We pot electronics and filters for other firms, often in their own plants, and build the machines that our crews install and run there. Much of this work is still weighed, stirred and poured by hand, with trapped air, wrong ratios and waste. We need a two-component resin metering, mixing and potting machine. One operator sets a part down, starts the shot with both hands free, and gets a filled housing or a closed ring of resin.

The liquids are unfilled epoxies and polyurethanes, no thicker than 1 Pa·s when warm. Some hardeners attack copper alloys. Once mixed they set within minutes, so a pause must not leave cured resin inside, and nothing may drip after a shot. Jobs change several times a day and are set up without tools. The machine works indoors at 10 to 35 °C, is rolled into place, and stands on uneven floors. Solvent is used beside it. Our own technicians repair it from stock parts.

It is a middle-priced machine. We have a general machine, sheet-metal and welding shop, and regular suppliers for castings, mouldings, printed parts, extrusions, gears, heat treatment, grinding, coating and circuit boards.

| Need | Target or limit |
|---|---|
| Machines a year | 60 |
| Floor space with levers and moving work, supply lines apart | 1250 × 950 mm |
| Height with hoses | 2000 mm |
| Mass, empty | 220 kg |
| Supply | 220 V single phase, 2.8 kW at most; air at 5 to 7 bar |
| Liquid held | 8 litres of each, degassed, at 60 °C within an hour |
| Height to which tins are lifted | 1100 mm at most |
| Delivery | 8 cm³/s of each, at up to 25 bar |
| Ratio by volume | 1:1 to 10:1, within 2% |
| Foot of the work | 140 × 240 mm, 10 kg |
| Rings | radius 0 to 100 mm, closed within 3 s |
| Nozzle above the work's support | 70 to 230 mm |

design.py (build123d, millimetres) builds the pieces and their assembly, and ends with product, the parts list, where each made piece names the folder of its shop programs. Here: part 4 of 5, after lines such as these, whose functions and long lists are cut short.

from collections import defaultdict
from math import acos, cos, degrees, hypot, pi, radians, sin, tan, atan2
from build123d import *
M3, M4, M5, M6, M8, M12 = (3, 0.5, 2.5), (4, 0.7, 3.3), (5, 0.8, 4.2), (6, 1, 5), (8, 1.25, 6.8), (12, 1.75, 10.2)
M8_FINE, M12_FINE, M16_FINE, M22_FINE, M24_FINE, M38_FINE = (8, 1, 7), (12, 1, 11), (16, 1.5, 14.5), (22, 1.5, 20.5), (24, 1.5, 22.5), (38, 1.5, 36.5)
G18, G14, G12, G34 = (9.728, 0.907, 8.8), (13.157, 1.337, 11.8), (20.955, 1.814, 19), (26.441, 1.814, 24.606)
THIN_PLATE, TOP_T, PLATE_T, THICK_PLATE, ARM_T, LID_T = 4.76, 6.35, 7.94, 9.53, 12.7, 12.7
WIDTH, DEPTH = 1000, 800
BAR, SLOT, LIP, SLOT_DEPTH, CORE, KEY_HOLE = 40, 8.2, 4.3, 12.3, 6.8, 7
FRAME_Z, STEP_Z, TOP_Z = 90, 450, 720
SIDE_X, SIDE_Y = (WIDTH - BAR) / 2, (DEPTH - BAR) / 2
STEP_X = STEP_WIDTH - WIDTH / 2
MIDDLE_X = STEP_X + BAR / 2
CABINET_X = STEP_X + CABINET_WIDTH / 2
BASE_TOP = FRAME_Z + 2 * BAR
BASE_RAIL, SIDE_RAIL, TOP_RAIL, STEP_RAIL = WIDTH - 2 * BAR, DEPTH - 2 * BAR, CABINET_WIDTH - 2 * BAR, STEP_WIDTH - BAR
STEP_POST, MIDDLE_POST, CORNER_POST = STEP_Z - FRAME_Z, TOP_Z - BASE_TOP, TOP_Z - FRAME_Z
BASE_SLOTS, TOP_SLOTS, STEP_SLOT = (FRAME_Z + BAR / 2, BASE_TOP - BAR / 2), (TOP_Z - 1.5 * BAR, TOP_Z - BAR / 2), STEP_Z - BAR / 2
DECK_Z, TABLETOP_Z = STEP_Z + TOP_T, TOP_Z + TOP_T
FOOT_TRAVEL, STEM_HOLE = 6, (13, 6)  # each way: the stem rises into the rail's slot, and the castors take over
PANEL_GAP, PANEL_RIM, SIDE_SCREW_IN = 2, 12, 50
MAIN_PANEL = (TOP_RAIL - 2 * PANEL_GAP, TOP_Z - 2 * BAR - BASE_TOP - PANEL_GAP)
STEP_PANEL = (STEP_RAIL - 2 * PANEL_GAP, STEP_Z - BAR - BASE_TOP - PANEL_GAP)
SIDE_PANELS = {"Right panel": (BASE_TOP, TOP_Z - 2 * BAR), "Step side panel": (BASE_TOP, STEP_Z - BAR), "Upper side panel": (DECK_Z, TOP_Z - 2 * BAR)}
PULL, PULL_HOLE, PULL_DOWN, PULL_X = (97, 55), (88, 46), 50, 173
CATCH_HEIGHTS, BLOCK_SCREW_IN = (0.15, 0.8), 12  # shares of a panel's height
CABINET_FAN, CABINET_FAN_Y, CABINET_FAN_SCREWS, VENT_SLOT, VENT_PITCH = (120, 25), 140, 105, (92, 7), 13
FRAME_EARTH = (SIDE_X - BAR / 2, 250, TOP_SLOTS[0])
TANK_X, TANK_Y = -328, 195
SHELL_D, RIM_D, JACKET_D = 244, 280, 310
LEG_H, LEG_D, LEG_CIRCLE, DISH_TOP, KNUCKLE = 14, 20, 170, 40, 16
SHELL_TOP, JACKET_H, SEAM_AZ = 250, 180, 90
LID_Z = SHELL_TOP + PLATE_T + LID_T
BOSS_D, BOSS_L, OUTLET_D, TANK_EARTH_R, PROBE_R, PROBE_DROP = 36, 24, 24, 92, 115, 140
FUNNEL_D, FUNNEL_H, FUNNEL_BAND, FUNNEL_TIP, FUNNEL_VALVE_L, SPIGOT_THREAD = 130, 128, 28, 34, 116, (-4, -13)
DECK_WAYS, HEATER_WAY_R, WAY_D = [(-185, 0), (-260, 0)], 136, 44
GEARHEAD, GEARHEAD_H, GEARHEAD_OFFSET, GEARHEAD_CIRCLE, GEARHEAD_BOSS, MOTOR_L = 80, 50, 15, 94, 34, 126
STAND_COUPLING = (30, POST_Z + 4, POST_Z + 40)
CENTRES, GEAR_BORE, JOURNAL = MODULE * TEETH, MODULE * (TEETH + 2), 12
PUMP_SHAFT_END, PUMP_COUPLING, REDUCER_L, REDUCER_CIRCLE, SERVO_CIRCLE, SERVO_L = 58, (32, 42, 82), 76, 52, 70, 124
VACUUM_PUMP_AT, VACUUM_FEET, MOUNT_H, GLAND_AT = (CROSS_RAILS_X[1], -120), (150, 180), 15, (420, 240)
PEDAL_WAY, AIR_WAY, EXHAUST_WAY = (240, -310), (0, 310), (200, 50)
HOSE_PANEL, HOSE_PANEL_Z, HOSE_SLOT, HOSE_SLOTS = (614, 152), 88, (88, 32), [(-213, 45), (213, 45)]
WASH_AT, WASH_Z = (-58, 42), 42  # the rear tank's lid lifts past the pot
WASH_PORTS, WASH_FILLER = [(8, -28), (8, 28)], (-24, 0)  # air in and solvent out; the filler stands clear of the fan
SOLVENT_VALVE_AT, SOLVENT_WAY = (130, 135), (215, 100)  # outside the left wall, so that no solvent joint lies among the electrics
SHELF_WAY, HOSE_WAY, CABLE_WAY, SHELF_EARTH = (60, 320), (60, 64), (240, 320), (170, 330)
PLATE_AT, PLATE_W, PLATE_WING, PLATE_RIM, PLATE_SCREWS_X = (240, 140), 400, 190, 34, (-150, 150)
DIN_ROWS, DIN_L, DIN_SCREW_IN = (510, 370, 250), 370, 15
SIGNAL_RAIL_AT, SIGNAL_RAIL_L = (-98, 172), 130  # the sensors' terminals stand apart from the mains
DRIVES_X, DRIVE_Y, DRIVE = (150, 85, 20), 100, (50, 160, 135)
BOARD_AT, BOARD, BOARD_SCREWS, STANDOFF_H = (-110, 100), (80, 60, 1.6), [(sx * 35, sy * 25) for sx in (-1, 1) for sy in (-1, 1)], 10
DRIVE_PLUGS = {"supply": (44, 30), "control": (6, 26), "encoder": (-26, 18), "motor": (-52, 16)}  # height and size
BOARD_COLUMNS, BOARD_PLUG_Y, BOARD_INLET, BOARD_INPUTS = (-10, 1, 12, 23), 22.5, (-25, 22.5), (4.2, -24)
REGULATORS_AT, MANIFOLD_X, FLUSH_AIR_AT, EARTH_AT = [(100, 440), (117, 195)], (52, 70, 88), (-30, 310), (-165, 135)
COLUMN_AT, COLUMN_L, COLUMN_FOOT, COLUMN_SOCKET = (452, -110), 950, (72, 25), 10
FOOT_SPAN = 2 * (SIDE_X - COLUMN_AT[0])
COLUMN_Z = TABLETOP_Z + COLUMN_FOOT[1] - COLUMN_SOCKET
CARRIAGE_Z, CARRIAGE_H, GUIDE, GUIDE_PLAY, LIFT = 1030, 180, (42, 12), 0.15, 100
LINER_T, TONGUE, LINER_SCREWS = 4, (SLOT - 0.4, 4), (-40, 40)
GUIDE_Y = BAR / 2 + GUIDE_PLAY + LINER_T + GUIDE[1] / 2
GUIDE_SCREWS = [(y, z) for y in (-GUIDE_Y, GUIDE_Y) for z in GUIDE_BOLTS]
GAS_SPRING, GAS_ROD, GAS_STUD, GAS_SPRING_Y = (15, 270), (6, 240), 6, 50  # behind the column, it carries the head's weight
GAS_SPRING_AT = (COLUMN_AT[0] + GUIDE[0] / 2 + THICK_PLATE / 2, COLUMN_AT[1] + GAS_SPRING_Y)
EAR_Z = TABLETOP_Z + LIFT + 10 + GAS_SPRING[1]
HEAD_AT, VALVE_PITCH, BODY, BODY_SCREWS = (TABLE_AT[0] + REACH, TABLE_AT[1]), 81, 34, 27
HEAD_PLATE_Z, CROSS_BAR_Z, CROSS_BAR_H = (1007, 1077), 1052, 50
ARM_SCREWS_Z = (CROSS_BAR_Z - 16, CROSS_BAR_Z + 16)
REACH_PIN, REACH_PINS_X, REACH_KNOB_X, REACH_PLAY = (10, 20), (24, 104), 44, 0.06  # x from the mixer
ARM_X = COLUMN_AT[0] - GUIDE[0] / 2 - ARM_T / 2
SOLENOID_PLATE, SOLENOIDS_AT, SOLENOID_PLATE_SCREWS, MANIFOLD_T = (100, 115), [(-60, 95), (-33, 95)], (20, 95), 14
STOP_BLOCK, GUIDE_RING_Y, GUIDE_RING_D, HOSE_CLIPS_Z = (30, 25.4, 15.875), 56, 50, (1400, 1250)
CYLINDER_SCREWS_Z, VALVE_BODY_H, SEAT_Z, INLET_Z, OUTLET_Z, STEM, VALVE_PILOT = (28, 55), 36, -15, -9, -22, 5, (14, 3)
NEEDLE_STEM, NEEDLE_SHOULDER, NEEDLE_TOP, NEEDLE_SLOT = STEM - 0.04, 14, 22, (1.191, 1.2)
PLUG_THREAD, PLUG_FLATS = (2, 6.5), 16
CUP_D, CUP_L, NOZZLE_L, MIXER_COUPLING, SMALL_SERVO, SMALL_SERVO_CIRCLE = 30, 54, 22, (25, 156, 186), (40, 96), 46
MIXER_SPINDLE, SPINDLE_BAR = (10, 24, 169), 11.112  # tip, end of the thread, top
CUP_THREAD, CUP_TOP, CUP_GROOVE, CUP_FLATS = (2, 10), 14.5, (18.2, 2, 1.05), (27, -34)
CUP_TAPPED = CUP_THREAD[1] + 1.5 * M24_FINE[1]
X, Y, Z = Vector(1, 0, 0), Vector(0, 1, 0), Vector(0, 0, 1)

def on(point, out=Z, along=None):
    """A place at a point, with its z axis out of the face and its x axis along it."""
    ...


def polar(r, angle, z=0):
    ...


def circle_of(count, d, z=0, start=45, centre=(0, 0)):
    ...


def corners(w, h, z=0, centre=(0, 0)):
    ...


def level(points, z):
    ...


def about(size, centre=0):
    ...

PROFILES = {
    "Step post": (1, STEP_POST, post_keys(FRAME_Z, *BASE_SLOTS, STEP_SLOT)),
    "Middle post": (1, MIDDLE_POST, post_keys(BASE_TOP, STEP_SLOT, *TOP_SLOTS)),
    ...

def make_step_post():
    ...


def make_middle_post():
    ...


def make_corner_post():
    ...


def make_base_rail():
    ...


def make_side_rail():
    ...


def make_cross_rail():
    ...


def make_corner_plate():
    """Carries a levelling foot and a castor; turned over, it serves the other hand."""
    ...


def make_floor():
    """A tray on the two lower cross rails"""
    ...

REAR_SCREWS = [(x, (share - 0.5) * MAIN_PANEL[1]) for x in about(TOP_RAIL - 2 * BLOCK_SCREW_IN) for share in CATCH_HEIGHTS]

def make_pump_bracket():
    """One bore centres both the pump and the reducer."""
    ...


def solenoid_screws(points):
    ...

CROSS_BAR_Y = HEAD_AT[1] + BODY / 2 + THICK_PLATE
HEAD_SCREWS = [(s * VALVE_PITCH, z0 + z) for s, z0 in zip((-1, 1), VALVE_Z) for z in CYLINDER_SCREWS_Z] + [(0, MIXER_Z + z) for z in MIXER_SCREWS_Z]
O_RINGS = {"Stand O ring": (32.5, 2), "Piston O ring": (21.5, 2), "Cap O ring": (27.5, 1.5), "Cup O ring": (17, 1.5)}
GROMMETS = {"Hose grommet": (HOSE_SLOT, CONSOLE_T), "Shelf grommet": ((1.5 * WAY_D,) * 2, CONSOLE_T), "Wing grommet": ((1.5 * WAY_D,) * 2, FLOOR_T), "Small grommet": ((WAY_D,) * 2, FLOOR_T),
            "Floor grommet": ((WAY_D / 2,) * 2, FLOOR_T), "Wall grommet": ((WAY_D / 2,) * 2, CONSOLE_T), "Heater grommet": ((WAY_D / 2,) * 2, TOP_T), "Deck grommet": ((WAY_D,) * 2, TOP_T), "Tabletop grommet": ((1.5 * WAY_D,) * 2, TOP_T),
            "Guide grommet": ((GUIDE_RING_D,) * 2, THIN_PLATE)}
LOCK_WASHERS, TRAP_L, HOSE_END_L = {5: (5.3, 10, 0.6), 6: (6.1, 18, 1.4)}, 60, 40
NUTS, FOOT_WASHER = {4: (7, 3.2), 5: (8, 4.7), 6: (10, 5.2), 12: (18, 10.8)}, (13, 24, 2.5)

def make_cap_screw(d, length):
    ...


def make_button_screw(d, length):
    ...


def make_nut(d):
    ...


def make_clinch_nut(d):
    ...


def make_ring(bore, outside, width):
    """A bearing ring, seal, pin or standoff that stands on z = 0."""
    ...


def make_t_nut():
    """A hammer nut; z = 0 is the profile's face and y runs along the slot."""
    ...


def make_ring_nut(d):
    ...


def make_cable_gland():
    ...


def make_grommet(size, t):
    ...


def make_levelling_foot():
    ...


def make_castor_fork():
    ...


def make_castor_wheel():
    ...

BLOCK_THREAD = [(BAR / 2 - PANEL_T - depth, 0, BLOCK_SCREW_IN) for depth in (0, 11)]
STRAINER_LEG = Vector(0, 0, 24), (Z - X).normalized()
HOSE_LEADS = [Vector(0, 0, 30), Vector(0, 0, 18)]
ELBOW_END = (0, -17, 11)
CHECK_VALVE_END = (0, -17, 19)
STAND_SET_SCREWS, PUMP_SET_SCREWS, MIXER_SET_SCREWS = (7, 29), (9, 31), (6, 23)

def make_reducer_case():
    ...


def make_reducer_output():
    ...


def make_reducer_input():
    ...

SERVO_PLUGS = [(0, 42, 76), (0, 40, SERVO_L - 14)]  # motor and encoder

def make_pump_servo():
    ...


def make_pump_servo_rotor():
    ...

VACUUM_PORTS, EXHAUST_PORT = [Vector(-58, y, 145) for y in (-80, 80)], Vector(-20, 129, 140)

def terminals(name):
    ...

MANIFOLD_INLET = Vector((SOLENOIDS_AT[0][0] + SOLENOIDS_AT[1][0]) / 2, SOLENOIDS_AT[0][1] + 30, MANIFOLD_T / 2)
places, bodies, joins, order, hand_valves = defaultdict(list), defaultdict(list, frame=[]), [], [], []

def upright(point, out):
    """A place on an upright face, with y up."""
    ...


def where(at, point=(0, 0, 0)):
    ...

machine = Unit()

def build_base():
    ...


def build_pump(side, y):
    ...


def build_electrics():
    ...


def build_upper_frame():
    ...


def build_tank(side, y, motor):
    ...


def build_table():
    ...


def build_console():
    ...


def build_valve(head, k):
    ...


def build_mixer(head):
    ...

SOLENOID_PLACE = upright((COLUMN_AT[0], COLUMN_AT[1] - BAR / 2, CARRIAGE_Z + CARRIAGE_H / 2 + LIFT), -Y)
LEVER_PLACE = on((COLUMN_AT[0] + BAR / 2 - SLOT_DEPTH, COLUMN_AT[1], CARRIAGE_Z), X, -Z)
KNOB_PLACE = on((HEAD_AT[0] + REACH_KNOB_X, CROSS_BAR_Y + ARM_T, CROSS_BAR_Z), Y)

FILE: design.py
def build_head():
    column = machine.aside("column", Pos(*COLUMN_AT, TABLETOP_Z))
    column.put("Column foot")
    column.put("Column", Pos(0, 0, COLUMN_Z - TABLETOP_Z))
    column.put("Sunk screw M8x30", on((0, 0, 0), -Z))
    machine.mount(column)
    bolts = corners(FOOT_SPAN, FOOT_SPAN, 0, COLUMN_AT)
    machine.each("Cap screw M6x40", [p + Z * (TABLETOP_Z + COLUMN_FOOT[1]) for p in bolts])
    machine.each("Nut M6", [p + Z * TOP_Z for p in bolts[1:3]], -Z, way=[Z * -120])

    def in_slot(piece, z, out, thick, screw):
        point = Vector(*COLUMN_AT, z) + out * BAR / 2
        machine.t_nut(point, out, Z)
        machine.put(piece, upright(point, out))
        machine.put(screw, on(point + out * thick, out))

    in_slot("Stop block", CARRIAGE_Z - CARRIAGE_H / 2 - LIFT - STOP_BLOCK[1] / 2, Y, STOP_BLOCK[2], "Button screw M6x25")

    machine.together(Pos(*GAS_SPRING_AT, TABLETOP_Z), "Gas spring rod", ("Gas spring tube", Pos(0, 0, EAR_Z - GAS_SPRING[1] - TABLETOP_Z), "carriage"))

    carriage = machine.aside("carriage", body="carriage")
    sleeve = carriage.within(on((*COLUMN_AT, CARRIAGE_Z), X, Y))
    sleeve.put("Head arm", Pos(0, 0, ARM_X - COLUMN_AT[0]))
    for s in (-1, 1):
        guide = sleeve.aside(f"guide {s}", on((s * GUIDE_Y, 0, 0), X * -s, Z * s))
        guide.put("Guide block")
        guide.put("Guide liner", Pos(0, 0, GUIDE[1] / 2))
        guide.each("Button screw M4x20", [(0, y, -GUIDE[1] / 2) for y in LINER_SCREWS], -Z)
        sleeve.mount(guide)
    sleeve.put("Clamp cheek", Pos(0, 0, GUIDE[0] / 2))
    sleeve.each("Cap screw M6x65", level(GUIDE_SCREWS, GUIDE[0] / 2 + THICK_PLATE))
    carriage.put("Cross bar", upright((HEAD_AT[0], CROSS_BAR_Y + ARM_T, CROSS_BAR_Z), -Y))
    carriage.each("Button screw M6x25", [(ARM_X, CROSS_BAR_Y, z) for z in ARM_SCREWS_Z], -Y)
    machine.mount(carriage)
    machine.put("Clamp lever", LEVER_PLACE, body="clamp lever")

    head = machine.aside("head", body="head")
    plate = head.put("Head plate", upright((HEAD_AT[0], CROSS_BAR_Y, CROSS_BAR_Z), -Y))
    head.each("Reach pin", [(HEAD_AT[0] + x, CROSS_BAR_Y - 9, CROSS_BAR_Z) for x in REACH_PINS_X], Y, press=plate)
    build_mixer(head)
    for k in (0, 1):
        build_valve(head, k)
    head.each("Sunk screw M5x16", [(HEAD_AT[0] + x, CROSS_BAR_Y, z) for x, z in HEAD_SCREWS], Y)
    machine.mount(head, -Y)
    machine.put("Reach knob", KNOB_PLACE, body="reach knob")

    bracket = machine.within(SOLENOID_PLACE)
    for y in SOLENOID_PLATE_SCREWS:
        bracket.t_nut((0, y, 0), Z, Y)
    bracket.put("Solenoid plate")
    bracket.each("Button screw M6x16", [(0, y, THIN_PLATE) for y in SOLENOID_PLATE_SCREWS])
    bracket.put("Valve manifold", Pos(0, 0, THIN_PLATE))
    for point in SOLENOIDS_AT:
        valve = bracket.within(Pos(*point, THIN_PLATE + MANIFOLD_T))
        valve.together(Location(), "Solenoid valve", "Solenoid coil")
        valve.each("Cap screw M3x45", level(solenoid_screws([(0, 0)]), 26))
    for z, out in zip(HOSE_CLIPS_Z, (-Y, Y)):
        in_slot("Hose clip", z, out, 6, "Button screw M6x16")
    crown = machine.within(Pos(*COLUMN_AT, COLUMN_Z + COLUMN_L))
    crown.each("Guide grommet", [(0, y, THIN_PLATE) for y in about(2 * GUIDE_RING_Y)], snap=crown.put("Hose guide"))
    crown.put("Button screw M8x16", Pos(0, 0, THIN_PLATE))


STRIPS = {"Step post strip": STEP_POST, "Middle post strip": MIDDLE_POST, "Corner post strip": CORNER_POST, "Base rail strip": BASE_RAIL, "Top rail strip": TOP_RAIL}
PEDAL_AT = (307, -322, 0)


def build_panels():
    for k, s in enumerate((-1, 1)):
        out, y = Y * s, s * DEPTH / 2
        for name, x, z, way in (("Step post", -SIDE_X, FRAME_Z + STEP_POST / 2, Z), ("Middle post", MIDDLE_X, BASE_TOP + MIDDLE_POST / 2, Z), ("Corner post", SIDE_X, FRAME_Z + CORNER_POST / 2, Z),
                                *[("Base rail", 0, z, X) for z in BASE_SLOTS], *[("Top rail", CABINET_X, z, X) for z in TOP_SLOTS]):
            machine.put(f"{name} strip", on((x, y, z), out, way.cross(out)), snap=f"{name}-{k + 1}")
        for name, (w, h), x, pulls in ((("Main panel", "Rear panel")[k], MAIN_PANEL, CABINET_X, (-PULL_X, PULL_X)), ("Step panel", STEP_PANEL, (STEP_X - BASE_RAIL / 2) / 2, (0,))):
            catches = []
            for e, share in ((e, share) for e in (-1, 1) for share in CATCH_HEIGHTS):
                point, inward = Vector(x + e * (w / 2 + PANEL_GAP), s * SIDE_Y, BASE_TOP + share * h), X * -e
                machine.t_nut(point, inward, Z)
                if name == "Rear panel":
                    machine.put("Panel block", on(point, inward, out))
                else:
                    catches.append(machine.together(on(point, inward, out), "Magnetic catch", "Catch magnet")[1])
                machine.put("Button screw M6x16", on(point + inward * 6, inward))
            panel = machine.aside(f"{name} {k + 1}", upright((x, y, BASE_TOP + h / 2), -out))
            sheet = panel.put(name, magnet=catches)
            for across in pulls:
                panel.put("Recessed pull", on((across, h / 2 - PULL_DOWN, 0), -Z, -X), snap=sheet)
            machine.mount(panel, out)
            if name == "Rear panel":
                machine.within(panel.at).each("Button screw M5x10", level(REAR_SCREWS, 0), -Z)
    machine.put("Pedal", Pos(PEDAL_AT), -Y)


def build():
    build_base()
    build_pump("A", -TANK_Y)
    build_pump("B", TANK_Y)
    build_electrics()
    build_upper_frame()
    build_tank("A", -TANK_Y, ("Stirrer gear motor", "Stirrer fan cover", "Stirrer motor shaft"))
    build_tank("B", TANK_Y, ("Brushless gear motor", "Brushless motor shaft"))
    build_table()
    build_console()
    build_head()
    build_panels()


def copies(name, piece):
    return [place * piece for place in places[name]]


# ---------------------------------------------------------------- list of pieces

PROFILE, ALU, FILM, STAINLESS, FREE_STAINLESS, SHEET, GALVANISED = "aluminium 6063-T6", "aluminium 6061-T6", "PC", "stainless steel 304", "stainless steel 303", "steel DC01", "galvanised steel DX51D"
STEEL, HARD_STAINLESS, SPRING_WIRE, BRASS, ACETAL = "mild steel S235", "stainless steel 420", "stainless spring steel 301", "brass C360", "acetal (POM)"
WHITE, BRIGHT, ANODISED, GREY_METAL, BLUE, NAVY, BLACK = "#e6e6e2 paint", "stainless steel", "aluminium", "#5c6062 paint", "#12609c paint", "#1b1f6e plastic", "black plastic"


def thread(size, start, end, male):
    ends = [[0, 0, v] if isinstance(v, (int, float)) else [round(c, 3) for c in Vector(v)] for v in (start, end)]
    return {"male": male, "d": size[0], "pitch": size[1], "from": ends[0], "to": ends[1]}


def male(size, start, end):
    return thread(size, start, end, True)


def female(size, start, end):
    return thread(size, start, end, False)


def made(material, finish, *names, **more):
    return {name: {"folder": name.lower().replace(" ", "_"), "material": material, "finish": finish, **more} for name in names}


def bought(name, what, finish=BRIGHT, grams=None, *threads, **more):
    return {name: {"bought": what, "finish": finish, **({"grams": grams} if grams else {}), **({"threads": list(threads)} if threads else {}), **more}}


def unit_of(what, *parts):
    """The parts of one bought unit, each (name, finish, grams, threads ...)."""
    return {name: entry for part in parts for name, entry in bought(part[0], what, *part[1:]).items()}


def set_screw_threads(size, screws, screw, bores):
    return [female(screw, (0, -size[0] / 2, z), (0, -bore / 2, z)) for z, bore in zip(screws, bores)]


def list_of_pieces():
    standards = {"Cap screw": "ISO4762", "Button screw": "ISO7380", "Sunk screw": "ISO10642", "Set screw": "ISO4026", "Nut": "ISO4032", "Lock nut": "ISO7040", "Clinch nut": "CLINCH"}
    return {
        **made(PROFILE, ANODISED, *PROFILES),
        **made(STEEL, "zinc steel", "Corner plate"),
        **made(GALVANISED, "zinc steel", "Floor", "Electrical plate"),
        **made(ALU, GREY_METAL, "Deck", "Tabletop"),
        **made(SHEET, WHITE, "Main panel", "Rear panel", "Step panel", *SIDE_PANELS, "Jacket", "Console hood", "Console front", "Console left wall", "Console right wall", "Console shelf", "Console cover", "Hose panel"),
        **made(FILM, "#a39d90 plastic", "Fascia"),
        **made(STAINLESS, BRIGHT, "Tank shell", "Tank dish", "Tank flange", "Clamp lug", "Tank socket", "Tank leg", "Outlet boss", "Jacket ring", "Tank lid", "Sight neck", "Lid handle", "Funnel", "Paddle", "Paddle hub", "Wash bracket"),
        **made(STAINLESS, BRIGHT, "Funnel spigot", threads=[male(G12, *SPIGOT_THREAD)]),
        **made(FREE_STAINLESS, BRIGHT, "Bearing housing", "Pump rear cover", "Pump front cover"),
        **made(HARD_STAINLESS, BRIGHT, "Mixer spindle", threads=[male(M6, MIXER_SPINDLE[0], MIXER_SPINDLE[1] - 2)]),
        **made(ALU, ANODISED, "Stand plate", "Motor plate", "Stand post", "Bearing spacer", "Pump bracket", "Table hub", "Column foot", "Hose guide", "Stop block", "Solenoid plate", "Guide block", "Clamp cheek", "Head arm", "Cross bar", "Head plate", "Valve cap"),
        **made(ALU, "#c9c5b8 paint", "Table disc", "Fixture plate", "Fixture side bar", "Fixture front bar"),
        **made(ACETAL, BLACK, "Stop post"),
        **made(ACETAL, "white plastic", "Guide liner"),
        **made(HARD_STAINLESS, BRIGHT, "Driving gear", "Driven gear", "Pump bearing block", "Pump housing", "Spindle"),
        **made("FR4", "green plastic", "Valve board"),
        **made(ALU, "#12609c anodised aluminium", "Valve cylinder", "Mixer housing"),
        **made(ALU, "#14284a anodised aluminium", "Mixer block", threads=[female(M24_FINE, 0, CUP_TAPPED)]),
        **made(ALU, "#1c1c20 anodised aluminium", "Motor mount"),
        **made(FREE_STAINLESS, BRIGHT, "Valve body", threads=[female(M12_FINE, -VALVE_BODY_H, 8 - VALVE_BODY_H)]),
        **made(FREE_STAINLESS, BRIGHT, "Valve plug", threads=[male(M12_FINE, *PLUG_THREAD)]),
        **made(FREE_STAINLESS, BRIGHT, "Mixer cup", threads=[male(M24_FINE, *CUP_THREAD)]),
        **made(HARD_STAINLESS, BRIGHT, "Valve needle", threads=[male(M3, NEEDLE_SHOULDER + 1.5, NEEDLE_TOP)]),
        **made(BRASS, "brass", "Valve piston", threads=[female(M3, NEEDLE_SHOULDER, NEEDLE_SHOULDER + 9)]),
        **made(SPRING_WIRE, BRIGHT, "Valve spring"),
        **{name: {"bought": code + name.removeprefix(kind).partition(",")[0]} for name in places for kind, code in standards.items() if name.startswith(f"{kind} M")},
        **{name: {"bought": code} for name, code in (("Wing nut", "DIN315 M6"), ("Fixture pin", "ISO2338 5x20"), ("Foot washer", "ISO7089 M12"), ("Dowel pin", "ISO2338 5x50"), ("Reach pin", "ISO2338 10x20"), ("Standoff", f"STANDOFF M3x{STANDOFF_H}"), ("Earth stud", "STUD M5x15"), ("Home target", "ISO4026 M6x6"),
                                                    ("Spindle bearing inner", "BEARING 6002"), ("Spindle bearing outer", "BEARING 6002"), ("Mixer bearing inner", "BEARING 608"), ("Mixer bearing outer", "BEARING 608"))},
        **{name: {"bought": f"ORING {bore}x{cord}", "material": "rubber EPDM" if name == "Cup O ring" else "rubber FKM"} for name, (bore, cord) in O_RINGS.items()},  # what lies in hardener or solvent is PTFE or EPDM
        **bought("Lid O ring", "O-ring 240 x 3.5 FKM", "black rubber", 14, material="rubber FKM"),
        **bought("Pump O ring", "O-ring 53.7 x 1.78 EPDM", "black rubber", 1, material="rubber EPDM"),
        **bought("Stand seal", "rotary seal 15 x 26 x 7 with two opposed PTFE lips, vacuum to 10 bar", "#404040 plastic", 5, material="PTFE", flexible=True),
        **bought("Seal washer", "support washer DIN 988 S 22 x 32 x 2", BRIGHT, 6.5),
        **bought("Flanged screw", "flanged button screw ISO 7380-2 M5 x 16", "blackened steel", 3.6, male(M5, 0, -16)),
        **bought("Pump seal", "rotary seal 12 x 22 x 7 with two opposed PTFE lips, vacuum to 10 bar", "#404040 plastic", 4, material="PTFE", flexible=True),
        **bought("Mixer seal", "spring-loaded rotary seal 8 x 14 x 4 with two PTFE lips and filled grooves, 30 bar at 1.5 m/s", "#404040 plastic", 1, material="PTFE", flexible=True),
        **bought("Stem seal", "spring-loaded rod seal 5 x 10 x 4 with two PTFE lips, 100 bar", "white plastic", 0.5, material="PTFE", flexible=True),
        **bought("Plug seal", "sealing washer 12 x 17 x 1, glass-filled PTFE", "white plastic", 0.3, material="PTFE"),
        **bought("Clamp pin", "spring pin ISO 8752 6 x 18, stainless", BRIGHT, 2.5),
        **bought("Cross pin", "spring pin ISO 8752 4 x 24, stainless", BRIGHT, 1.5),
        **bought("T nut", "hammer nut M6 for slot 8", "zinc steel", 4, female(M6, 3 - LIP, -LIP - 4)),
        **{name: {"bought": f"slot cover strip 8, PVC, {length} long", "finish": BLACK, "material": "PVC", "flexible": True} for name, length in STRIPS.items()},
        **bought("Ring nut M16", "panel nut M16 x 1.5", BLACK, 2, female(M16_FINE, 0, 5)),
        **bought("Ring nut M22", "panel nut M22 x 1.5", BLACK, 3, female(M22_FINE, 0, 5)),
        **bought("Cable gland", "cable gland M16 for 5 to 10 mm", BLACK, 9, male(M16_FINE, 0, -8)),
        **{name: {"bought": f"rubber grommet for a {size[0]:g} x {size[1]:g} hole", "finish": "black rubber", "material": "rubber EPDM"} for name, (size, t) in GROMMETS.items()},
        **bought("Levelling foot", "levelling foot M12, 56 across", "chrome", 190, male(M12, 24, FRAME_Z + FOOT_TRAVEL)),
        **unit_of("swivel castor 50 with M12 stem, 70 kg", ("Castor fork", "zinc steel", 170, male(M12, 0, -12)), ("Castor wheel", "black rubber", 50)),
        **unit_of("magnet catch 40 N for slot 8", ("Magnetic catch", BLACK, 12), ("Catch magnet", "zinc steel", 9)),
        **bought("Panel block", "panel block M5 for slot 8, die-cast", "zinc steel", 30, female(M5, *BLOCK_THREAD)),
        **bought("Recessed pull", "snap-in recessed pull 97 x 55", "#8a8580 paint", 55, material="ABS"),
        **bought("Pedal", "foot switch 24 V", BLACK, 220),
        **unit_of("ball valve G1/4 with push-in elbow, stainless", ("Lid valve", BRIGHT, 130, male(G14, 0, -9)), ("Lid valve lever", NAVY, 15)),
        **bought("Valve riser", "extension nipple G1/4 x 30, stainless", BRIGHT, 40, male(G14, 0, -9), female(G14, 30, 19)),
        **unit_of("filling ball valve G1/4 with check valve and hose tail, stainless", ("Side valve", BRIGHT, 290, male(G14, 0, -10)), ("Side valve lever", "#23282c plastic", 20)),
        **unit_of("long ball valve G1/2, stainless", ("Funnel valve", BRIGHT, 280, male(G12, 0, -9), female(G12, FUNNEL_VALVE_L, FUNNEL_VALVE_L - 15)), ("Funnel valve lever", BLACK, 15)),
        **unit_of("union ball valve G3/4, stainless", ("Outlet valve", BRIGHT, 360, male(G34, 0, -14), female(G34, 62, 47)), ("Outlet valve lever", NAVY, 30)),
        **bought("Strainer", "Y strainer G3/4 with 25 mm hose tail and 8 mm port, stainless", BRIGHT, 330, male(G34, 0, -13)),
        **bought("Hose tail", "flat-faced union G1/2 with 25 mm hose tail, stainless and PTFE", BRIGHT, 130, male(G12, 0, -10)),
        **bought("Suction hose", "spiral suction hose 25 x 33, EPDM with PTFE lining", "#2c6a3a rubber", 40, material="rubber EPDM"),
        **bought("Hose clamp", "hose clamp 25 to 40, stainless", BRIGHT, 22),
        **bought("Branch tee", "swivel branch tee G1/4, stainless", BRIGHT, 75, male(G14, 0, -9), female(G14, (19, 0, 16), (8, 0, 16)), female(G14, (-19, 0, 16), (-8, 0, 16))),
        **bought("Pressure transmitter", "pressure transmitter G1/4, 40 bar, 24 V, stainless", BRIGHT, 90, male(G14, 0, -9)),
        **bought("Line relief valve", "in-line relief valve G1/4, 25 bar, 8 mm return, stainless", BRIGHT, 170, male(G14, 0, -9), female(G14, 52, 41)),
        **bought("Hose end", "stainless end G1/4 of a heated PTFE hose DN6, 220 V 60 W with Pt100, thermostat and thermal fuse", BRIGHT, 60, male(G14, 0, -9)),
        **unit_of("sight level gauge G1/4 with cocks, stainless", ("Level cock", BRIGHT, 80, male(G14, 0, -10)), ("Level tube", "#d8d8e0 plastic", 15), ("Level cock lever", NAVY, 15)),
        **unit_of("vacuum and pressure gauge 50 on a G1/4 riser", ("Tank gauge", BRIGHT, 260, male(G14, 0, -9)), ("Gauge dial", "white plastic", 4)),
        **bought("Tank relief valve", "relief valve G1/4, 1 bar, stainless", BRIGHT, 60, male(G14, 0, -9)),
        **bought("Float switch", "float switch G1/4, stainless, 24 V", BRIGHT, 60, male(G14, 0, -14)),
        **bought("Probe gland", "compression fitting G1/4 x 4, stainless", BRIGHT, 35, male(G14, 0, -10)),
        **bought("Temperature probe", "mineral-insulated Pt100 probe 4 x 200, stainless", BRIGHT, 14),
        **bought("Weld stud", "weld stud ISO 13918 M5 x 10, stainless", BRIGHT, 1.5, male(M5, 0, 10), material="stainless steel 304"),
        **unit_of("screw-on sight glass M38 with gasket", ("Sight cap", BRIGHT, 140, female(M38_FINE, -10, 0)), ("Sight glass", "clear", 14)),
        **bought("Swing bolt", "eye bolt DIN 444 M6 x 45, stainless", BRIGHT, 12, male(M6, 14, 45)),
        **bought("Tank heater", "silicone heating mat 220 V 500 W with thermostat and thermal fuse", "#b5472a rubber", 260, material="silicone"),
        **bought("Insulation", "melamine foam insulation mat 30 mm", "#d9d2a6 plastic", 90, material="foam"),
        **bought("Pump heater", "heating pad 220 V 60 W with Pt100, thermostat and thermal fuse", "#b5472a rubber", 25, material="silicone"),
        **bought("Wash tank", "solvent pressure pot, 1 litre, with filler cap and venting slide valve, stainless", BRIGHT, 1100, male(M6, 0, -10)),
        **bought("Tube fitting", "tube fitting G1/8 x 6", BRIGHT, 12, male(G18, 0, -5.5)),
        **bought("Tube elbow", "swivel elbow G1/8 x 5, stainless", BRIGHT, 14, male(G18, 0, -5.5)),
        **bought("Bleed screw", "bleed valve G1/8, stainless", "#6f6850 paint", 22, male(G18, 0, -5)),
        **bought("Port plug", "socket plug G1/8, stainless", BRIGHT, 3, male(G18, 0, -5.5)),
        **unit_of("mini ball valve G1/8 with hose elbow, stainless", ("Inlet cock", BRIGHT, 55, male(G18, 0, -5.5)), ("Inlet cock lever", NAVY, 10)),
        **bought("Check valve", "nose check valve G1/8 with 5 mm swivel elbow, 40 bar, opens at 1 bar, stainless and PTFE", BRIGHT, 24, male(G18, 0, -5.5)),
        **bought("Nose elbow", "nose fitting G1/8 with 5 mm swivel elbow, open bore, 40 bar, stainless and PTFE", BRIGHT, 22, male(G18, 0, -5.5)),
        **bought("Flush valve", "twin nose check valve G1/8, 40 bar, opens at 0.1 bar, stainless with PTFE seats", BLUE, 45, male(G18, 0, -5.5)),
        **bought("Mixer rotor", "throw-away mixing rotor 13 x 68", "white plastic", 3, female(M6, MIXER_SPINDLE[1], MIXER_SPINDLE[0] - 1), material="acetal (POM)"),
        **bought("Hose clip", "hose ring 46 for slot 8", "#c8c8c8 plastic", 18, material="PA6"),
        **bought("Clamp lever", "adjustable clamping lever M8 x 25", "#2a3438 paint", 70, male(M8, 0, 25)),
        **bought("Reach knob", "star knob 32 with stud M8 x 25", BLACK, 28, male(M8, 0, -25)),
        **unit_of("gas spring 6/15, 55 N, stroke 220, M6 studs", ("Gas spring rod", "chrome", 55, male(M6, 0, -GAS_STUD)), ("Gas spring tube", "black paint", 110, male(M6, GAS_SPRING[1], GAS_SPRING[1] + GAS_STUD))),
        **bought("Stand coupling", "jaw coupling 30 x 36, bores 12 and 10", "#303030 paint", 55, *set_screw_threads(STAND_COUPLING, STAND_SET_SCREWS, M5, (12, 10))),
        **bought("Pump coupling", "backlash-free jaw coupling 32 x 40, bores 12 and 14", ANODISED, 70, *set_screw_threads(PUMP_COUPLING, PUMP_SET_SCREWS, M5, (12, 14))),
        **bought("Mixer coupling", "jaw coupling 25 x 30, bores 8 and 8", ANODISED, 32, *set_screw_threads(MIXER_COUPLING, MIXER_SET_SCREWS, M4, (8, 8))),
        **unit_of("induction gear motor 220 V 40 W, gearbox 15:1, with speed encoder", ("Stirrer gear motor", "#b4b4b6 paint", 2500), ("Stirrer fan cover", "#98989a paint", 150), ("Stirrer motor shaft", BRIGHT, 70)),
        **unit_of("brushless gear motor 220 V 60 W, gearbox 25:1, with Hall encoder", ("Brushless gear motor", "#44504e paint", 2000), ("Brushless motor shaft", BRIGHT, 70)),
        **unit_of("brushless gear motor 220 V 30 W, 2500 rpm, gearbox 100:1, with Hall encoder and power-off brake", ("Table gear motor", "#44504e paint", 2300), ("Table motor shaft", BRIGHT, 70)),
        **unit_of("planetary reducer size 60, 10:1", ("Reducer case", ANODISED, 650, *[female(M5, p, p + Z * 12) for p in circle_of(4, REDUCER_CIRCLE)], *[female(M5, p, p - Z * 12) for p in circle_of(4, SERVO_CIRCLE, REDUCER_L)]),
                  ("Reducer output", BRIGHT, 230), ("Reducer input", BRIGHT, 90)),
        **unit_of("AC servo motor 220 V 400 W, 1.27 N m, 3000 rpm, 17-bit encoder", ("Pump servo", "black paint", 950), ("Pump servo rotor", BRIGHT, 400)),
        **unit_of("AC servo motor 220 V 100 W, 0.32 N m, 3000 rpm, 17-bit encoder", ("Mixer servo flange", ANODISED, 50), ("Mixer servo", "#303034 paint", 340), ("Mixer servo rotor", BRIGHT, 110)),
        **bought("Vacuum pump", "oil-free vacuum pump 220 V 300 W with piped exhaust", "#70747a paint", 6500, *[female(G14, p, p + X * 11) for p in VACUUM_PORTS]),
        **bought("Vacuum trap", "liquid trap G1/4 with float", "#b8bcc0 paint", 140, male(G14, 0, -9)),
        **bought("Toothed washer", "toothed lock washer DIN 6798 A5", "zinc steel", 0.3),
        **bought("Frame earth washer", "serrated contact washer NF E 25-511 L M6", "zinc steel", 2.5),
        **bought("Rubber mount", "rubber mount 20 x 15, M5", "black rubber", 16, male(M5, 0, -6), male(M5, MOUNT_H, MOUNT_H + 11), material="mild steel S235"),
        **bought("DIN rail", f"DIN rail 35 x 7.5, {DIN_L} long", "zinc steel", 115),
        **bought("Signal rail", f"DIN rail 35 x 7.5, {SIGNAL_RAIL_L} long", "zinc steel", 40),
        **bought("Terminal block", "supply and earth terminal blocks 220 V 24 A, set of six", "#9a9a92 plastic", 120),
        **bought("Fuse terminals", "fuse terminal blocks 220 V with feed comb and 5 x 20 fuses, set of eleven", "#3a3e44 plastic", 260),
        **bought("Signal terminals", "three-tier sensor terminal blocks 24 V, set of eight", "#3a62a8 plastic", 130),
        **bought("Main breaker", "residual-current breaker with overcurrent trip (RCBO) 2-pole 220 V C16, 30 mA", "white plastic", 220),
        **bought("Branch breaker", "miniature circuit breaker 1P+N 220 V C6", "white plastic", 110),
        **bought("Contactor", "contactor 18 A, coil 24 V", "#4a4e54 plastic", 330),
        **bought("Safety relay", "two-channel safety relay 24 V", "yellow plastic", 190),
        **bought("Power supply", "switching power supply 220 V to 24 V 5 A", ANODISED, 520),
        **bought("PLC", "PLC 24 V with three pulse outputs, a fast counter and two analogue inputs", "#d8d6cc plastic", 650),
        **bought("Speed controller", "induction motor speed controller 220 V 1.5 A with run capacitor", "#3a3e44 plastic", 230),
        **bought("Brushless driver", "three-phase brushless motor driver 220 V 60 W with Hall inputs, torque limit and brake output", "#2e3238 plastic", 300),
        **bought("Heater relay", "solid-state relay 220 V 10 A with heat sink", BLACK, 190),
        **bought("Pump relay", "solid-state motor relay 220 V 10 A with heat sink", BLACK, 190),
        **bought("Pump drive", "servo drive 220 V 400 W, 8.4 A peak", "#2e3238 plastic", 900),
        **bought("Mixer drive", "servo drive 220 V 100 W, 3.3 A peak", "#2e3238 plastic", 800),
        **unit_of("temperature controller 48 x 48, 220 V", ("Temperature controller", "#98927f plastic", 120), ("Controller face", "#3c3c34 plastic", 6)),
        **unit_of("pressure display 48 x 48, 24 V", ("Pressure display", "#dedad0 plastic", 110), ("Display keys", "#b8b2a4 plastic", 4), ("Display window", "#5a4a40 plastic", 2)),
        **unit_of("touch screen 7 inch, 24 V 10 W", ("Touch screen", BLACK, 520), ("Screen glass", "#3e4042 plastic", 60)),
        **bought("Emergency stop", "emergency stop button 22 mm, two break contacts", "#b01828 plastic", 60, male(M22_FINE, 0, -14)),
        **bought("Start button", "push button 16 mm, green", "#127a34 plastic", 14, male(M16_FINE, 0, -14)),
        **bought("Stop button", "push button 16 mm, red", "#8e1820 plastic", 14, male(M16_FINE, 0, -14)),
        **bought("Main switch", "rotary main switch 2-pole 220 V 20 A", "#b01828 plastic", 90, male(M22_FINE, 0, -14)),
        **unit_of("LED tower light 40 mm, 24 V 3 W", ("Tower base", "white plastic", 130, male(M22_FINE, 0, -14)), ("Green lens", "#14b450 plastic", 30), ("Amber lens", "#f4b014 plastic", 30), ("Red lens", "#e42438 plastic", 30)),
        **bought("Filter fan", "filter fan 24 V 3 W, blowing outward", "white plastic", 320),
        **bought("Cabinet fan", "fan 120 x 25 with finger guard, 24 V 4 W", BLACK, 160),
        **bought("Home switch", "inductive home switch M8, 2 mm, 24 V", BRIGHT, 18, male(M8_FINE, 0, -TOP_T - 0.6)),
        **unit_of("manifold solenoid valve 3/2, 24 V 3 W", ("Solenoid valve", "#dcdcd8 paint", 70), ("Solenoid coil", "#2a2c58 plastic", 90)),
        **bought("Valve manifold", "manifold for two solenoid valves, with 6 mm inlet and silencer", ANODISED, 60),
        **unit_of("solenoid valve 2/2, stainless and PTFE, 24 V 3 W", ("Flush solenoid valve", BRIGHT, 120), ("Flush solenoid coil", "#2a2c58 plastic", 90)),
        **bought("Air regulator", "filter-regulator G1/4 with shut-off valve, gauge, pressure switch and manifold", "#b8bcc0 paint", 520),
    }


# ---------------------------------------------------------------- cables and hoses

POWER, SIGNAL, EARTH, PALE, BLUE_HOSE = "black rubber", "#7c7e80 rubber", "#8fae28 rubber", "#dfe2dc plastic", "#3f8fc4 plastic"
BACK_Y, UNDER_DECK = 350, 375  # the planes in which cables cross behind the devices and under the deck
laid = []


def lanes(centre, axis, pitch):
    """Places side by side in a way, from its middle outward."""
    grid = sorted(((i, j) for i in range(-3, 4) for j in range(-3, 4)), key=lambda p: (hypot(*p), -p[1] * (hypot(*p) > 2.5)))
    return iter([Vector(*where(on(centre, axis), (i * pitch, j * pitch, 0))) for i, j in grid])


def out_of(piece, k, point, way, length=30):
    """A cable's end on a copy, and a point straight out from it."""
    place = places[piece][k]
    return [Vector(*where(place, Vector(point) + way * s)) for s in (0, length)]


def into(*end):
    return out_of(*end)[::-1]


def terminal(piece, k, i, row, y=BACK_Y):
    """A screw terminal of a device on a rail, upper (1) or lower (-1), and the point behind it."""
    point = Vector(*where(places[piece][k], terminals(piece)[2 * i + (row > 0)]))
    return [point - Y * 3, Vector(point.X, y, point.Z)]


def drive_plug(k, plug, y=BACK_Y):
    piece, k = ("Pump drive", k) if k < 2 else ("Mixer drive", 0)
    return out_of(piece, k, (0, DRIVE_PLUGS[plug][0], DRIVE[2] + 10), Z, y - PLATE_AT[1] - DRIVE[2] - 10)


def on_head(*points):
    return [("head", Vector(p)) for p in points]


def lay(d, finish, *points, hanging=False):
    """Rounds the corners of a run: to five diameters, or as wide as they go where it hangs free."""
    bodies_, points = zip(*[p if isinstance(p[0] if isinstance(p, tuple) else p, str) else ("frame", Vector(p)) for p in points])
    ways, lengths = [(b - a).normalized() for a, b in zip(points, points[1:])], [(b - a).length for a, b in zip(points, points[1:])]
    turns = [0, *[tan(acos(min(1, a.dot(b))) / 2) for a, b in zip(ways, ways[1:])], 0]
    through = [(bodies_[0], points[0], ways[0])]
    for k in range(1, len(points) - 1):
        if turns[k] > 1e-3:
            radius = min(lengths[k - 1] / (turns[k - 1] + turns[k]), lengths[k] / (turns[k] + turns[k + 1]), 400 if hanging else 5 * d)
            through += [(bodies_[k], points[k] + way * side * radius * turns[k], way) for side, way in ((-1, ways[k - 1]), (1, ways[k]))]
    through.append((bodies_[-1], points[-1], ways[-1]))
    through = [a for a, b in zip(through, [*through[1:], None]) if not b or (a[1] - b[1]).length > 2]
    laid.append({"d": d, "finish": finish, "through": [[body, [round(v, 1) for v in p], [round(v, 3) for v in way]] for body, p, way in through]})


MOTOR_DRIVERS = [("Speed controller", 0), ("Brushless driver", 0), ("Brushless driver", 1)]  # stirrer A, stirrer B, table


def wire_panel():
    """Supply, stop circuit and control leads between the devices on the plate. Breakers and fuses are fed from above."""
    def link(d, finish, a, b):
        lay(d, finish, *a, *b[::-1])

    def fuse(way, y):
        return terminal("Fuse terminals", 0, way, -1, y)

    near = PLATE_AT[1] + 140
    link(5, POWER, terminal("Main breaker", 0, 0, -1, near), terminal("Contactor", 0, 2, -1, near))
    link(5, POWER, terminal("Contactor", 0, 2, 1, near), terminal("Contactor", 1, 2, 1, near))
    link(5, POWER, terminal("Contactor", 1, 2, -1, near), terminal("Fuse terminals", 0, 10, 1, near))
    link(4, POWER, terminal("Main breaker", 0, 0, -1, near + 10), terminal("Branch breaker", 0, 0, 1, near + 10))
    link(4, POWER, terminal("Branch breaker", 0, 0, -1, near + 20), terminal("Power supply", 0, 0, -1, near + 20))
    link(4, EARTH, terminal("Terminal block", 0, 0, -1, near + 40), out_of("Earth stud", 0, (0, 0, 15), Z, 165))
    for k in range(2):
        link(5, POWER, terminal("Contactor", 1, 2, -1, near + 30 + 8 * k), terminal("Branch breaker", 1 + k, 0, 1, near + 30 + 8 * k))
        link(5, POWER, terminal("Branch breaker", 1 + k, 0, -1, near + 50), drive_plug(k, "supply", near + 50))
    link(5, POWER, fuse(0, near + 50), drive_plug(2, "supply", near + 50))
    for k, driver in enumerate(MOTOR_DRIVERS):
        link(4, SIGNAL, terminal("PLC", 0, k, -1, near + 35), drive_plug(k, "control", near + 35))
        link(4, POWER, fuse(1 + k, near), terminal(*driver, 0, -1, near))
        link(4, SIGNAL, terminal("PLC", 0, 10 - k, 1, near - 10), terminal(*driver, 2, 1, near - 10))
    for k in range(6):
        link(4, POWER, fuse(5 + k, near - 10 + 6 * k), terminal("Heater relay", k, 0, -1, near - 10 + 6 * k))
    link(4, SIGNAL, terminal("Power supply", 0, 1, -1, near), terminal("PLC", 0, 0, 1, near))
    link(4, SIGNAL, terminal("Power supply", 0, 1, 1, near), terminal("Safety relay", 0, 0, 1, near))
    for k in range(2):
        link(4, SIGNAL, terminal("Safety relay", 0, k, -1, near - 15), terminal("Contactor", k, 1, -1, near - 15))
    link(4, SIGNAL, terminal("Safety relay", 0, 1, 1, near + 10), board_plug(BOARD_INLET, near + 10))
    link(4, POWER, fuse(4, near + 25), terminal("Pump relay", 0, 0, -1, near + 25))
    link(4, SIGNAL, terminal("PLC", 0, 9, -1, near + 25), terminal("Pump relay", 0, 0, 1, near + 25))
    lay(4, EARTH, *terminal("Terminal block", 0, 3, 1, FRAME_EARTH[1]), Vector(FRAME_EARTH) - X * 4)
    link(4, SIGNAL, terminal("PLC", 0, 3, -1, near + 20), board_plug(BOARD_INPUTS, near + 20))


def board_plug(point, y=BACK_Y):
    end = Vector(*where(places["Valve board"][0], (*point, BOARD[2] + 7)))
    return [end, Vector(end.X, y, end.Z)]


def wire_wet_side():
    """Pumps, stirrers, heaters and the tanks' sensors, through the wing of the plate."""
    wing, deck = lanes(where(places["Wing grommet"][0]), X, 8.5), lanes((*DECK_WAYS[1], DECK_Z), Z, 10)

    def from_plate(start):
        lane = next(wing)
        return [*start, Vector(start[1].X, BACK_Y, lane.Z), lane + X * 28, lane - X * 45]

    def to(start, y, z, *end):
        run = from_plate(start)
        return [*run, Vector(run[-1].X, y, z), *end]

    for k, y in enumerate((-TANK_Y, TANK_Y)):
        for plug, d, finish, point in (("motor", 7, POWER, SERVO_PLUGS[0]), ("encoder", 5, SIGNAL, SERVO_PLUGS[1])):
            end, run = into("Pump servo", k, point, Y, 80), from_plate(drive_plug(k, plug))
            lay(d, finish, *run[:-1], Vector(end[0].X, run[-1].Y, run[-1].Z), *end)
        inner = -y / TANK_Y
        for j, (d, finish, pump, hose) in enumerate(((4, POWER, ("Heater relay", 2 + k, 1, 1), ("Heater relay", 4 + k, 1, 1)), (3, SIGNAL, ("Signal terminals", 0, 4 + k, -1), ("Signal terminals", 0, 6 + k, -1)))):
            end, beside = into("Pump heater", k, (CENTRES / 2 - 5 + 10 * j, -16, 8), Z, 30), y + inner * (95 + 6 * j)  # outside the sweep of the outlet valve's lever
            lay(d, finish, *to(terminal(*pump), beside, UNDER_DECK, Vector(end[0].X, beside, UNDER_DECK), Vector(end[0].X, end[0].Y, UNDER_DECK), *end))
            end = into("Hose end", k, HOSE_LEADS[j] - Y * 15, -Y, 40)
            lay(d, finish, *to(terminal(*hose), end[0].Y, UNDER_DECK - 20, Vector(end[0].X, end[0].Y, UNDER_DECK - 20), *end))
        start, end = out_of("Line relief valve", k, (0, 46, 22), Y, 45), into("Strainer", k, STRAINER_LEG[0] + STRAINER_LEG[1] * 60, STRAINER_LEG[1], 60)
        lay(8, PALE, *start, Vector(start[1].X, y + inner * 100, 250), *end, hanging=True)  # back to the suction side
        end = into("Pressure transmitter", k, (0, 0, 66), Z, 30)
        lay(4, SIGNAL, *to(terminal("Signal terminals", 0, k, -1), end[0].Y, UNDER_DECK - 40, Vector(end[0].X, end[0].Y, UNDER_DECK - 40), *end))
        way = Vector(TANK_X + HEATER_WAY_R, y + 5, DECK_Z)
        lay(5, POWER, *to(terminal("Heater relay", k, 1, 1), way.Y, UNDER_DECK, Vector(way.X, way.Y, UNDER_DECK), way + Z * 12, Vector(TANK_X + SHELL_D / 2 + 2, way.Y, DECK_Z + DISH_TOP + 2)))
        lug, way = Vector(TANK_X + TANK_EARTH_R + 4.6, y, DECK_Z + LEG_H - 3), way + Vector(3, -5, 0)
        lay(4, EARTH, *to(terminal("Terminal block", 0, 4 + k, -1), y, UNDER_DECK - 10, Vector(way.X, y, UNDER_DECK - 10), Vector(way.X, y, lug.Z), lug))

        def over_deck(start, z):
            lane = next(deck)
            return to(start, lane.Y, UNDER_DECK + 10, Vector(lane.X, lane.Y, UNDER_DECK + 10), lane - Z * 10, lane + Z * 10, lane + Z * 70, Vector(lane.X, lane.Y - 22, z))

        lid = DECK_Z + LID_Z
        if k == 0:
            box = into("Stirrer gear motor", 0, (GEARHEAD_OFFSET + GEARHEAD / 2 + 24, 12, 12), X, 40)
            lay(7, POWER, *over_deck(terminal(*MOTOR_DRIVERS[k], 1, -1), lid), box[0] + Vector(0, 70, -40), *box, hanging=True)
            gland = out_of("Stirrer gear motor", 0, (GEARHEAD_OFFSET + 46, 0, 100), X, 52)
            lay(6, PALE, *gland, gland[1] - Z * 60, gland[0] + Vector(18, 0, -60), hanging=True)
        else:
            gland = into("Brushless gear motor", 0, (GEARHEAD_OFFSET + 38, 0, 100), X, 50)
            lay(7, POWER, *over_deck(terminal(*MOTOR_DRIVERS[k], 1, -1), lid), Vector(TANK_X + 54, y - 125, lid + 150), gland[0] - Y * 60, *gland, hanging=True)
        top = into("Float switch", k, (0, 0, -14), -Z, 45)
        lay(4, SIGNAL, *over_deck(terminal("PLC", 0, 4 + k, -1), top[0].Z + 10), *[Vector(TANK_X, y, lid) + v for v in ((56, -120, 120), (86, 0, 110), (86, 98, 70), (0, 98, 60))] * k, *top, hanging=True)
        tail, rim = into("Temperature probe", k, (0, 0, 36), Z, 22), DECK_Z + JACKET_H + 9
        around = [Vector(TANK_X, y, rim) + polar(JACKET_D / 2 + 14, azimuth) for azimuth in ((60, 30, 0, -32) if k == 0 else ())]
        lay(4, BRIGHT, *over_deck(terminal("Signal terminals", 0, 2 + k, -1), rim + 20 * k), *around, *tail, hanging=True)

def wire_front():
    """Table, home switch, vacuum pump, flush air valve, pressure switch, fan and pedal, through the plate."""
    way = lanes(where(places["Small grommet"][0]), Y, 9.5)

    def to(start, y, *end):
        lane = next(way)
        return [*start, Vector(lane.X, start[1].Y, lane.Z), Vector(lane.X, y, lane.Z), *end]

    gland = into("Table gear motor", 0, (GEARHEAD_OFFSET + 38, 0, 100), X, 100)
    lay(7, POWER, *to(terminal(*MOTOR_DRIVERS[2], 1, -1, BACK_Y - 20), gland[0].Y, *gland))
    end = into("Vacuum pump", 0, (56, 0, 100), Z, 200)
    lay(7, POWER, *to(terminal("Pump relay", 0, 1, 1, BACK_Y - 30), end[0].Y, *end[1:]))
    end = into("Home switch", 0, (0, 0, 30), Z, 110)
    lay(4, SIGNAL, *to(terminal("PLC", 0, 6, -1, BACK_Y - 50), end[0].Y, *end))
    end = into("Flush solenoid coil", 0, (0, -96, 15), -Y, 20)
    lay(4, SIGNAL, *to(board_plug((BOARD_COLUMNS[3], BOARD_PLUG_Y)), 70, Vector(end[0].X, 70, end[0].Z), *end))
    end = into("Air regulator", 0, (-44, -18, 29), Y, 90)
    lay(4, SIGNAL, *to(terminal("PLC", 0, 7, -1, BACK_Y - 55), 50, Vector(end[0].X, 50, end[0].Z), *end))
    end = into("Cabinet fan", 0, (-CABINET_FAN[0] / 2, 30, CABINET_FAN[1] / 2), -X, 35)
    lay(4, SIGNAL, *to(terminal("Power supply", 0, 2, -1, BACK_Y - 60), end[0].Y, *end))
    hole, pedal = Vector(*PEDAL_WAY, 0), Vector(PEDAL_AT) + Vector(0, 50, 12)
    lay(5, POWER, *to(terminal("PLC", 0, 8, -1, BACK_Y - 40), -20, hole + Z * 340, hole + Z * 12, pedal + Vector(-67, 50, 0), pedal + Y * 50, pedal))


def wire_console(riser):
    """Main switch, instruments, buttons, tower and fan, up through the tabletop and the shelf."""
    def to(d, finish, start, end, y=180):
        lane = next(riser)
        low = Vector(start[1].X, lane.Y, start[1].Z)
        lay(d, finish, start[0], low, Vector(lane.X, lane.Y, TOP_Z - 30), Vector(lane.X, lane.Y, end[0].Z), *[Vector(end[0].X, y, end[0].Z)] * bool(y), *end)

    to(8, POWER, terminal("Terminal block", 0, 1, 1), into("Main switch", 0, (0, 0, -46), -Z, 60), None)
    to(8, POWER, terminal("Main breaker", 0, 0, 1), into("Main switch", 0, (0, 10.5, -30), Y, 60), None)
    to(4, EARTH, terminal("Terminal block", 0, 0, 1), into("Earth stud", 1, (0, 0, 15), Z, 40), None)
    to(5, SIGNAL, terminal("Safety relay", 0, 1, -1), into("Emergency stop", 0, (0, 0, -48), -Z))
    to(6, SIGNAL, terminal("PLC", 0, 1, 1), into("Touch screen", 0, (0, 0, -34), -Z))
    for i, button in enumerate(("Start button", "Stop button")):
        to(4, SIGNAL, terminal("PLC", 0, 2 + i, 1), into(button, 0, (0, 0, -32), -Z))
    for k in range(6):
        to(5, SIGNAL, terminal("Heater relay", k, 0, 1), into("Temperature controller", k, (0, 0, -76), -Z))
    mains = [into("Temperature controller", k, (0, 14, -76), -Z) for k in (0, 1, 2, 5, 4, 3)]
    to(5, POWER, terminal("Branch breaker", 0, 0, -1), mains[0])
    for a, b in zip(mains, mains[1:]):
        lay(5, POWER, *a[::-1], *b)
    for k in range(2):
        to(4, SIGNAL, terminal("Signal terminals", 0, k, 1), into("Pressure display", k, (0, 0, -76), -Z))
    tower = into("Tower base", 0, (0, 0, -14), -Z, 6)
    to(4, SIGNAL, terminal("PLC", 0, 4, 1), [tower[1] + Vector(0, 14, -4), tower[1]], 160)
    to(4, SIGNAL, terminal("PLC", 0, 5, 1), into("Filter fan", 0, (-38, -38, -22), -Z, 60), None)
    for k in range(6):
        to(3, SIGNAL, terminal("Signal terminals", 0, 2 + k, 1), into("Temperature controller", k, (0, -14, -76), -Z))


def feed_head(riser):
    """Resin, air, solvent and the mixer's cables: out of the right slot and, all but the mixer's motor cable, up behind the column and down through the front ring."""
    hose_way, slot_z = lanes((*HOSE_WAY, TOP_Z), Z, 14), TABLETOP_Z + HOSE_SLOTS[1][1]
    rings, top = lanes((0, 0, 0), Z, 12), COLUMN_Z + COLUMN_L
    slot_lanes = iter([*[(x, z) for x in (31, 21, 13, 6) for z in (-5.5, 5.5)], (-32, 0)])

    def to_slot(lane):
        x, z = next(slot_lanes)
        x, z = CABINET_X + HOSE_SLOTS[1][0] + x, slot_z + z
        return [Vector(lane.X, lane.Y, z + 20), Vector(x, 70, z), Vector(x, -48, z)]

    def over_the_top(lane):
        ring = next(rings)
        rear, front = (Vector(COLUMN_AT[0] + ring.X, COLUMN_AT[1] + s * (GUIDE_RING_Y + ring.Y)) for s in (1, -1))
        return [*to_slot(lane), rear + Z * (slot_z + 90), rear + Z * (top + 90), front + Z * (top + 90), front + Z * (HOSE_CLIPS_Z[0] - 14)]

    def from_below(*start):
        lane = next(hose_way)
        return [*start, Vector(lane.X, lane.Y, start[-1].Z), lane - Z * 20, lane + Z * 8, *over_the_top(lane)]

    def from_plate(start, run=over_the_top):
        lane = next(riser)
        return [start[0], Vector(start[1].X, lane.Y, start[1].Z), Vector(lane.X, lane.Y, TOP_Z - 30), lane + Z * 8, *run(lane)]

    fork = Vector(HEAD_AT[0] + 6, -216, 1138)
    for k, s in enumerate((-1, 1)):
        start, end = out_of("Hose end", k, (0, 0, HOSE_END_L), Z, 50), into("Inlet cock", k, (22, 0, 37), X, 85)
        lay(10, BLUE_HOSE, *from_below(*start, Vector(-60, start[1].Y, 185), Vector(-10, 55 + 20 * k, 200)), Vector(372 + 8 * s, -204, 1372), *on_head((328 + 8 * s, -210, 1273), fork + X * 10 * s, *end), hanging=True)
    wall = Vector(STEP_X, SOLVENT_WAY[0], TABLETOP_Z + SOLVENT_WAY[1])
    air, solvent = out_of("Flush solenoid valve", 0, (0, 30, 19), Y, 30), out_of("Flush solenoid valve", 1, (0, 30, 19), Y, 24)
    runs = from_below(*air, air[1] + Vector(0, -55, 0)), [*solvent, Vector(wall.X - 40, wall.Y, solvent[1].Z), wall + Vector(-40, 0, 4), wall + Vector(60, 0, 4), *over_the_top(Vector(*HOSE_WAY) + Vector(200, 90))]
    for k, (finish, run) in enumerate(zip((BLUE_HOSE, PALE), runs)):
        shift, end = Vector(12 * k - 6, -3 * k, 0), into("Flush valve", 0, (15 * k - 7.5, 40, 13.5), Y, 60)
        lay(8 - 2 * k, finish, *run, Vector(385, -212, 1368) + shift, *on_head(Vector(320, -274, 1328) + shift, Vector(288, -318, 1265) + shift, *end), hanging=True)
    lay(6, PALE, *from_below(*out_of("Air regulator", 0, (MANIFOLD_X[0], -35, 52), Z, 40)), *into("Valve manifold", 0, MANIFOLD_INLET, Y, 24), hanging=True)
    for k, bends in enumerate((((328, -228, 1350), (260, -262, 1228)), ((385, -229, 1330), (364, -242, 1273), (410, -248, 1183)))):
        start, end = out_of("Solenoid valve", k, (0, 30, 19), Y, 110), into("Tube fitting", k, (0, 0, 18), Z, 26)
        lay(6, PALE, *start, start[1] + Vector(-8, -50, 0), *on_head(*bends, *end), hanging=True)  # the loop pays out as the head goes down
        coil = into("Solenoid coil", k, (0, -96, 15), -Y, 20)
        lay(4, POWER, *from_plate(board_plug((BOARD_COLUMNS[k], BOARD_PLUG_Y))), coil[0] + Vector(0, -32, 160), coil[0] - Y * 32, *coil, hanging=True)
    lay(5, SIGNAL, *from_plate(drive_plug(2, "encoder")), Vector(400, -196, 1375), *on_head(*into("Mixer servo", 0, (0, 30, 80), Y, 36)), hanging=True)
    motor = into("Mixer servo", 0, (0, 24, 52), -Z, 80)
    lay(6, POWER, *from_plate(drive_plug(2, "motor"), to_slot), Vector(410, -72, 860), Vector(406, -104, 960), Vector(385, -30, 1030), *on_head((333, -45, 1053), (320, -180, 1043), (310, -226, 1113), *motor[1:]), hanging=True)
    for k, port in enumerate(("Nose elbow", "Check valve")):
        a, b = out_of("Tube elbow", k, ELBOW_END, -Y, 26), into(port, 0, CHECK_VALVE_END, -Y, 26)
        lay(5, PALE, *on_head(*a, *b), hanging=True)

    def by_left_slot(lane):
        """The solvent valve's lead has its slack in a loop there."""
        right, left = (Vector(CABINET_X + HOSE_SLOTS[0][0] + s * 28, 0, slot_z) for s in (1, -1))
        return [Vector(lane.X, lane.Y, slot_z + 20), right + Y * 120, right - Y * 36, left + Vector(0, -36, -8), left + Vector(0, 60, 4), wall + Vector(70, 0, -4), wall + Vector(-36, 0, -4)]

    coil = into("Flush solenoid coil", 1, (0, -96, 15), -Y, 24)
    lay(6, POWER, *from_plate(board_plug((BOARD_COLUMNS[2], BOARD_PLUG_Y)), by_left_slot), Vector(wall.X - 36, wall.Y, coil[0].Z), *coil)


def pipe_air():
    """Shop air through the floor; low pressure to the tanks and the solvent pot; vacuum to the tanks, and its exhaust out through the floor."""
    deck, hole = lanes((*DECK_WAYS[0], DECK_Z), Z, 11), Vector(*AIR_WAY, 0)

    def outlet(k, i, length=40):
        return out_of("Air regulator", k, (MANIFOLD_X[i], -35, 52), Z, length)

    def to_deck(*start):
        lane = next(deck)
        return [*start, Vector(lane.X + 150, lane.Y, UNDER_DECK - 30), Vector(lane.X, lane.Y, UNDER_DECK - 30), lane - Z * 10, lane + Z * 10, lane + Z * 90]

    end = into("Air regulator", 0, (-70, -35, 29), -X, 60)
    lay(10, BLUE_HOSE, hole + Vector(0, 200, 5), hole + Z * 5, hole + Z * 240, Vector(-24, 240, 270), Vector(-24, end[0].Y, 330), Vector(-24, end[0].Y, end[0].Z), end[1])
    start, end = outlet(0, 1, 55), into("Air regulator", 1, (-70, -35, 29), -X, 40)
    lay(6, PALE, *start, Vector(end[0].X, start[1].Y, end[0].Z), *end)
    start, end = outlet(0, 2, 25), into("Flush solenoid valve", 0, (0, 30, 6), Y, 65)
    lay(6, PALE, *start, Vector(end[0].X, start[1].Y, end[0].Z), *end)
    for k in range(2):
        for j, start in enumerate((out_of("Vacuum trap", k, (0, 0, TRAP_L), Z, 40), outlet(1, k, 50 + 12 * k))):
            end = into("Lid valve", 2 * k + j, (22, 0, 59), X, (104, 62)[j] if k == 0 else 52)
            side = Vector(-160 - 6 * j, -TANK_Y + 20, 700) if k == 0 else Vector(-270 - 8 * j, 34 + 16 * j, 770)
            lay(8, PALE, *to_deck(*start), side, *end, hanging=True)
    end, y = into("Wash tank", 0, (*WASH_PORTS[0], 190), Z, 26), WASH_AT[1] - 76
    lay(6, PALE, *to_deck(*outlet(1, 2, 75)), Vector(end[0].X, y, 760), Vector(end[0].X, y, end[0].Z), *end, hanging=True)
    start, end = out_of("Wash tank", 0, (*WASH_PORTS[1], 190), Z, 34), into("Flush solenoid valve", 1, (0, 30, 6), Y, 36)
    lay(6, PALE, *start, Vector(start[1].X, end[0].Y, start[1].Z), Vector(start[1].X, end[0].Y, end[0].Z), *end, hanging=True)
    start, hole = out_of("Vacuum pump", 0, EXHAUST_PORT, Y, 41), Vector(*EXHAUST_WAY, 0)
    lay(10, PALE, *start, hole + Z * start[1].Z, hole + Z * 5, Vector(hole.X, DEPTH / 2 + 110, 5))  # the vapour goes to the shop's extraction


def cables():
    gland, end = Vector(*GLAND_AT, 0), terminal("Terminal block", 0, 1, -1, GLAND_AT[1])
    floor = [(1181, -95, 6), (968, -215, 6), (794, -345, 6), (613, -438, 6), (505, -420, 6), (432, -428, 24), (378, -402, 66), (325, -345, 66), (350, -200, 6), (GLAND_AT[0], 100, 6)]
    lay(10, "#2a2c2e rubber", *floor, gland + Z * 6, gland + Z * 95, gland + Z * 480, end[1] - Z * 40 + X * 60, *end[::-1], hanging=True)
    riser = lanes((*CABLE_WAY, TOP_Z), Z, 9)
    wire_panel()
    wire_wet_side()
    wire_front()
    feed_head(riser)
    wire_console(riser)
    pipe_air()
    return laid


if __name__ == "__main__":
    build()
    assembly = Compound(children=[
        *copies("Base rail", make_base_rail()),  # Base rail
        *copies("Button screw M8x20", make_button_screw(8, 20)),  # Button screw M8x20
        *copies("Cross rail", make_cross_rail()),  # Cross rail
        *copies("Middle post", make_middle_post()),  # Middle post
        *copies("Step post", make_step_post()),  # Step post
        *copies("Corner post", make_corner_post()),  # Corner post
        *copies("Side rail", make_side_rail()),  # Side rail
        *copies("T nut", make_t_nut()),  # T nut
        *copies("Corner plate", make_corner_plate()),  # Corner plate
        *copies("Button screw M6x20", make_button_screw(6, 20)),  # Button screw M6x20
        *copies("Levelling foot", make_levelling_foot()),  # Levelling foot
        *copies("Nut M12", make_nut(12)),  # Nut M12
        *copies("Foot washer", make_ring(*FOOT_WASHER)),  # Foot washer
        *copies("Castor fork", make_castor_fork()),  # Castor fork
        *copies("Castor wheel", make_castor_wheel()),  # Castor wheel
        *copies("Floor", make_floor()),  # Floor
        *copies("Clinch nut M5", make_clinch_nut(5)),  # Clinch nut M5
        *copies("Floor grommet", make_grommet(*GROMMETS["Floor grommet"])),  # Floor grommet
        *copies("Cable gland", make_cable_gland()),  # Cable gland
        *copies("Ring nut M16", make_ring_nut(16)),  # Ring nut M16
        *copies("Button screw M6x12", make_button_screw(6, 12)),  # Button screw M6x12
        *copies("Pump bracket", make_pump_bracket()),  # Pump bracket
        *copies("Reducer case", make_reducer_case()),  # Reducer case
        *copies("Reducer output", make_reducer_output()),  # Reducer output
        *copies("Reducer input", make_reducer_input()),  # Reducer input
        *copies("Cap screw M5x65", make_cap_screw(5, 65)),  # Cap screw M5x65
        *copies("Pump servo", make_pump_servo()),  # Pump servo
        *copies("Pump servo rotor", make_pump_servo_rotor()),  # Pump servo rotor
        *copies("Cap screw M5x16", make_cap_screw(5, 16)),  # Cap screw M5x16
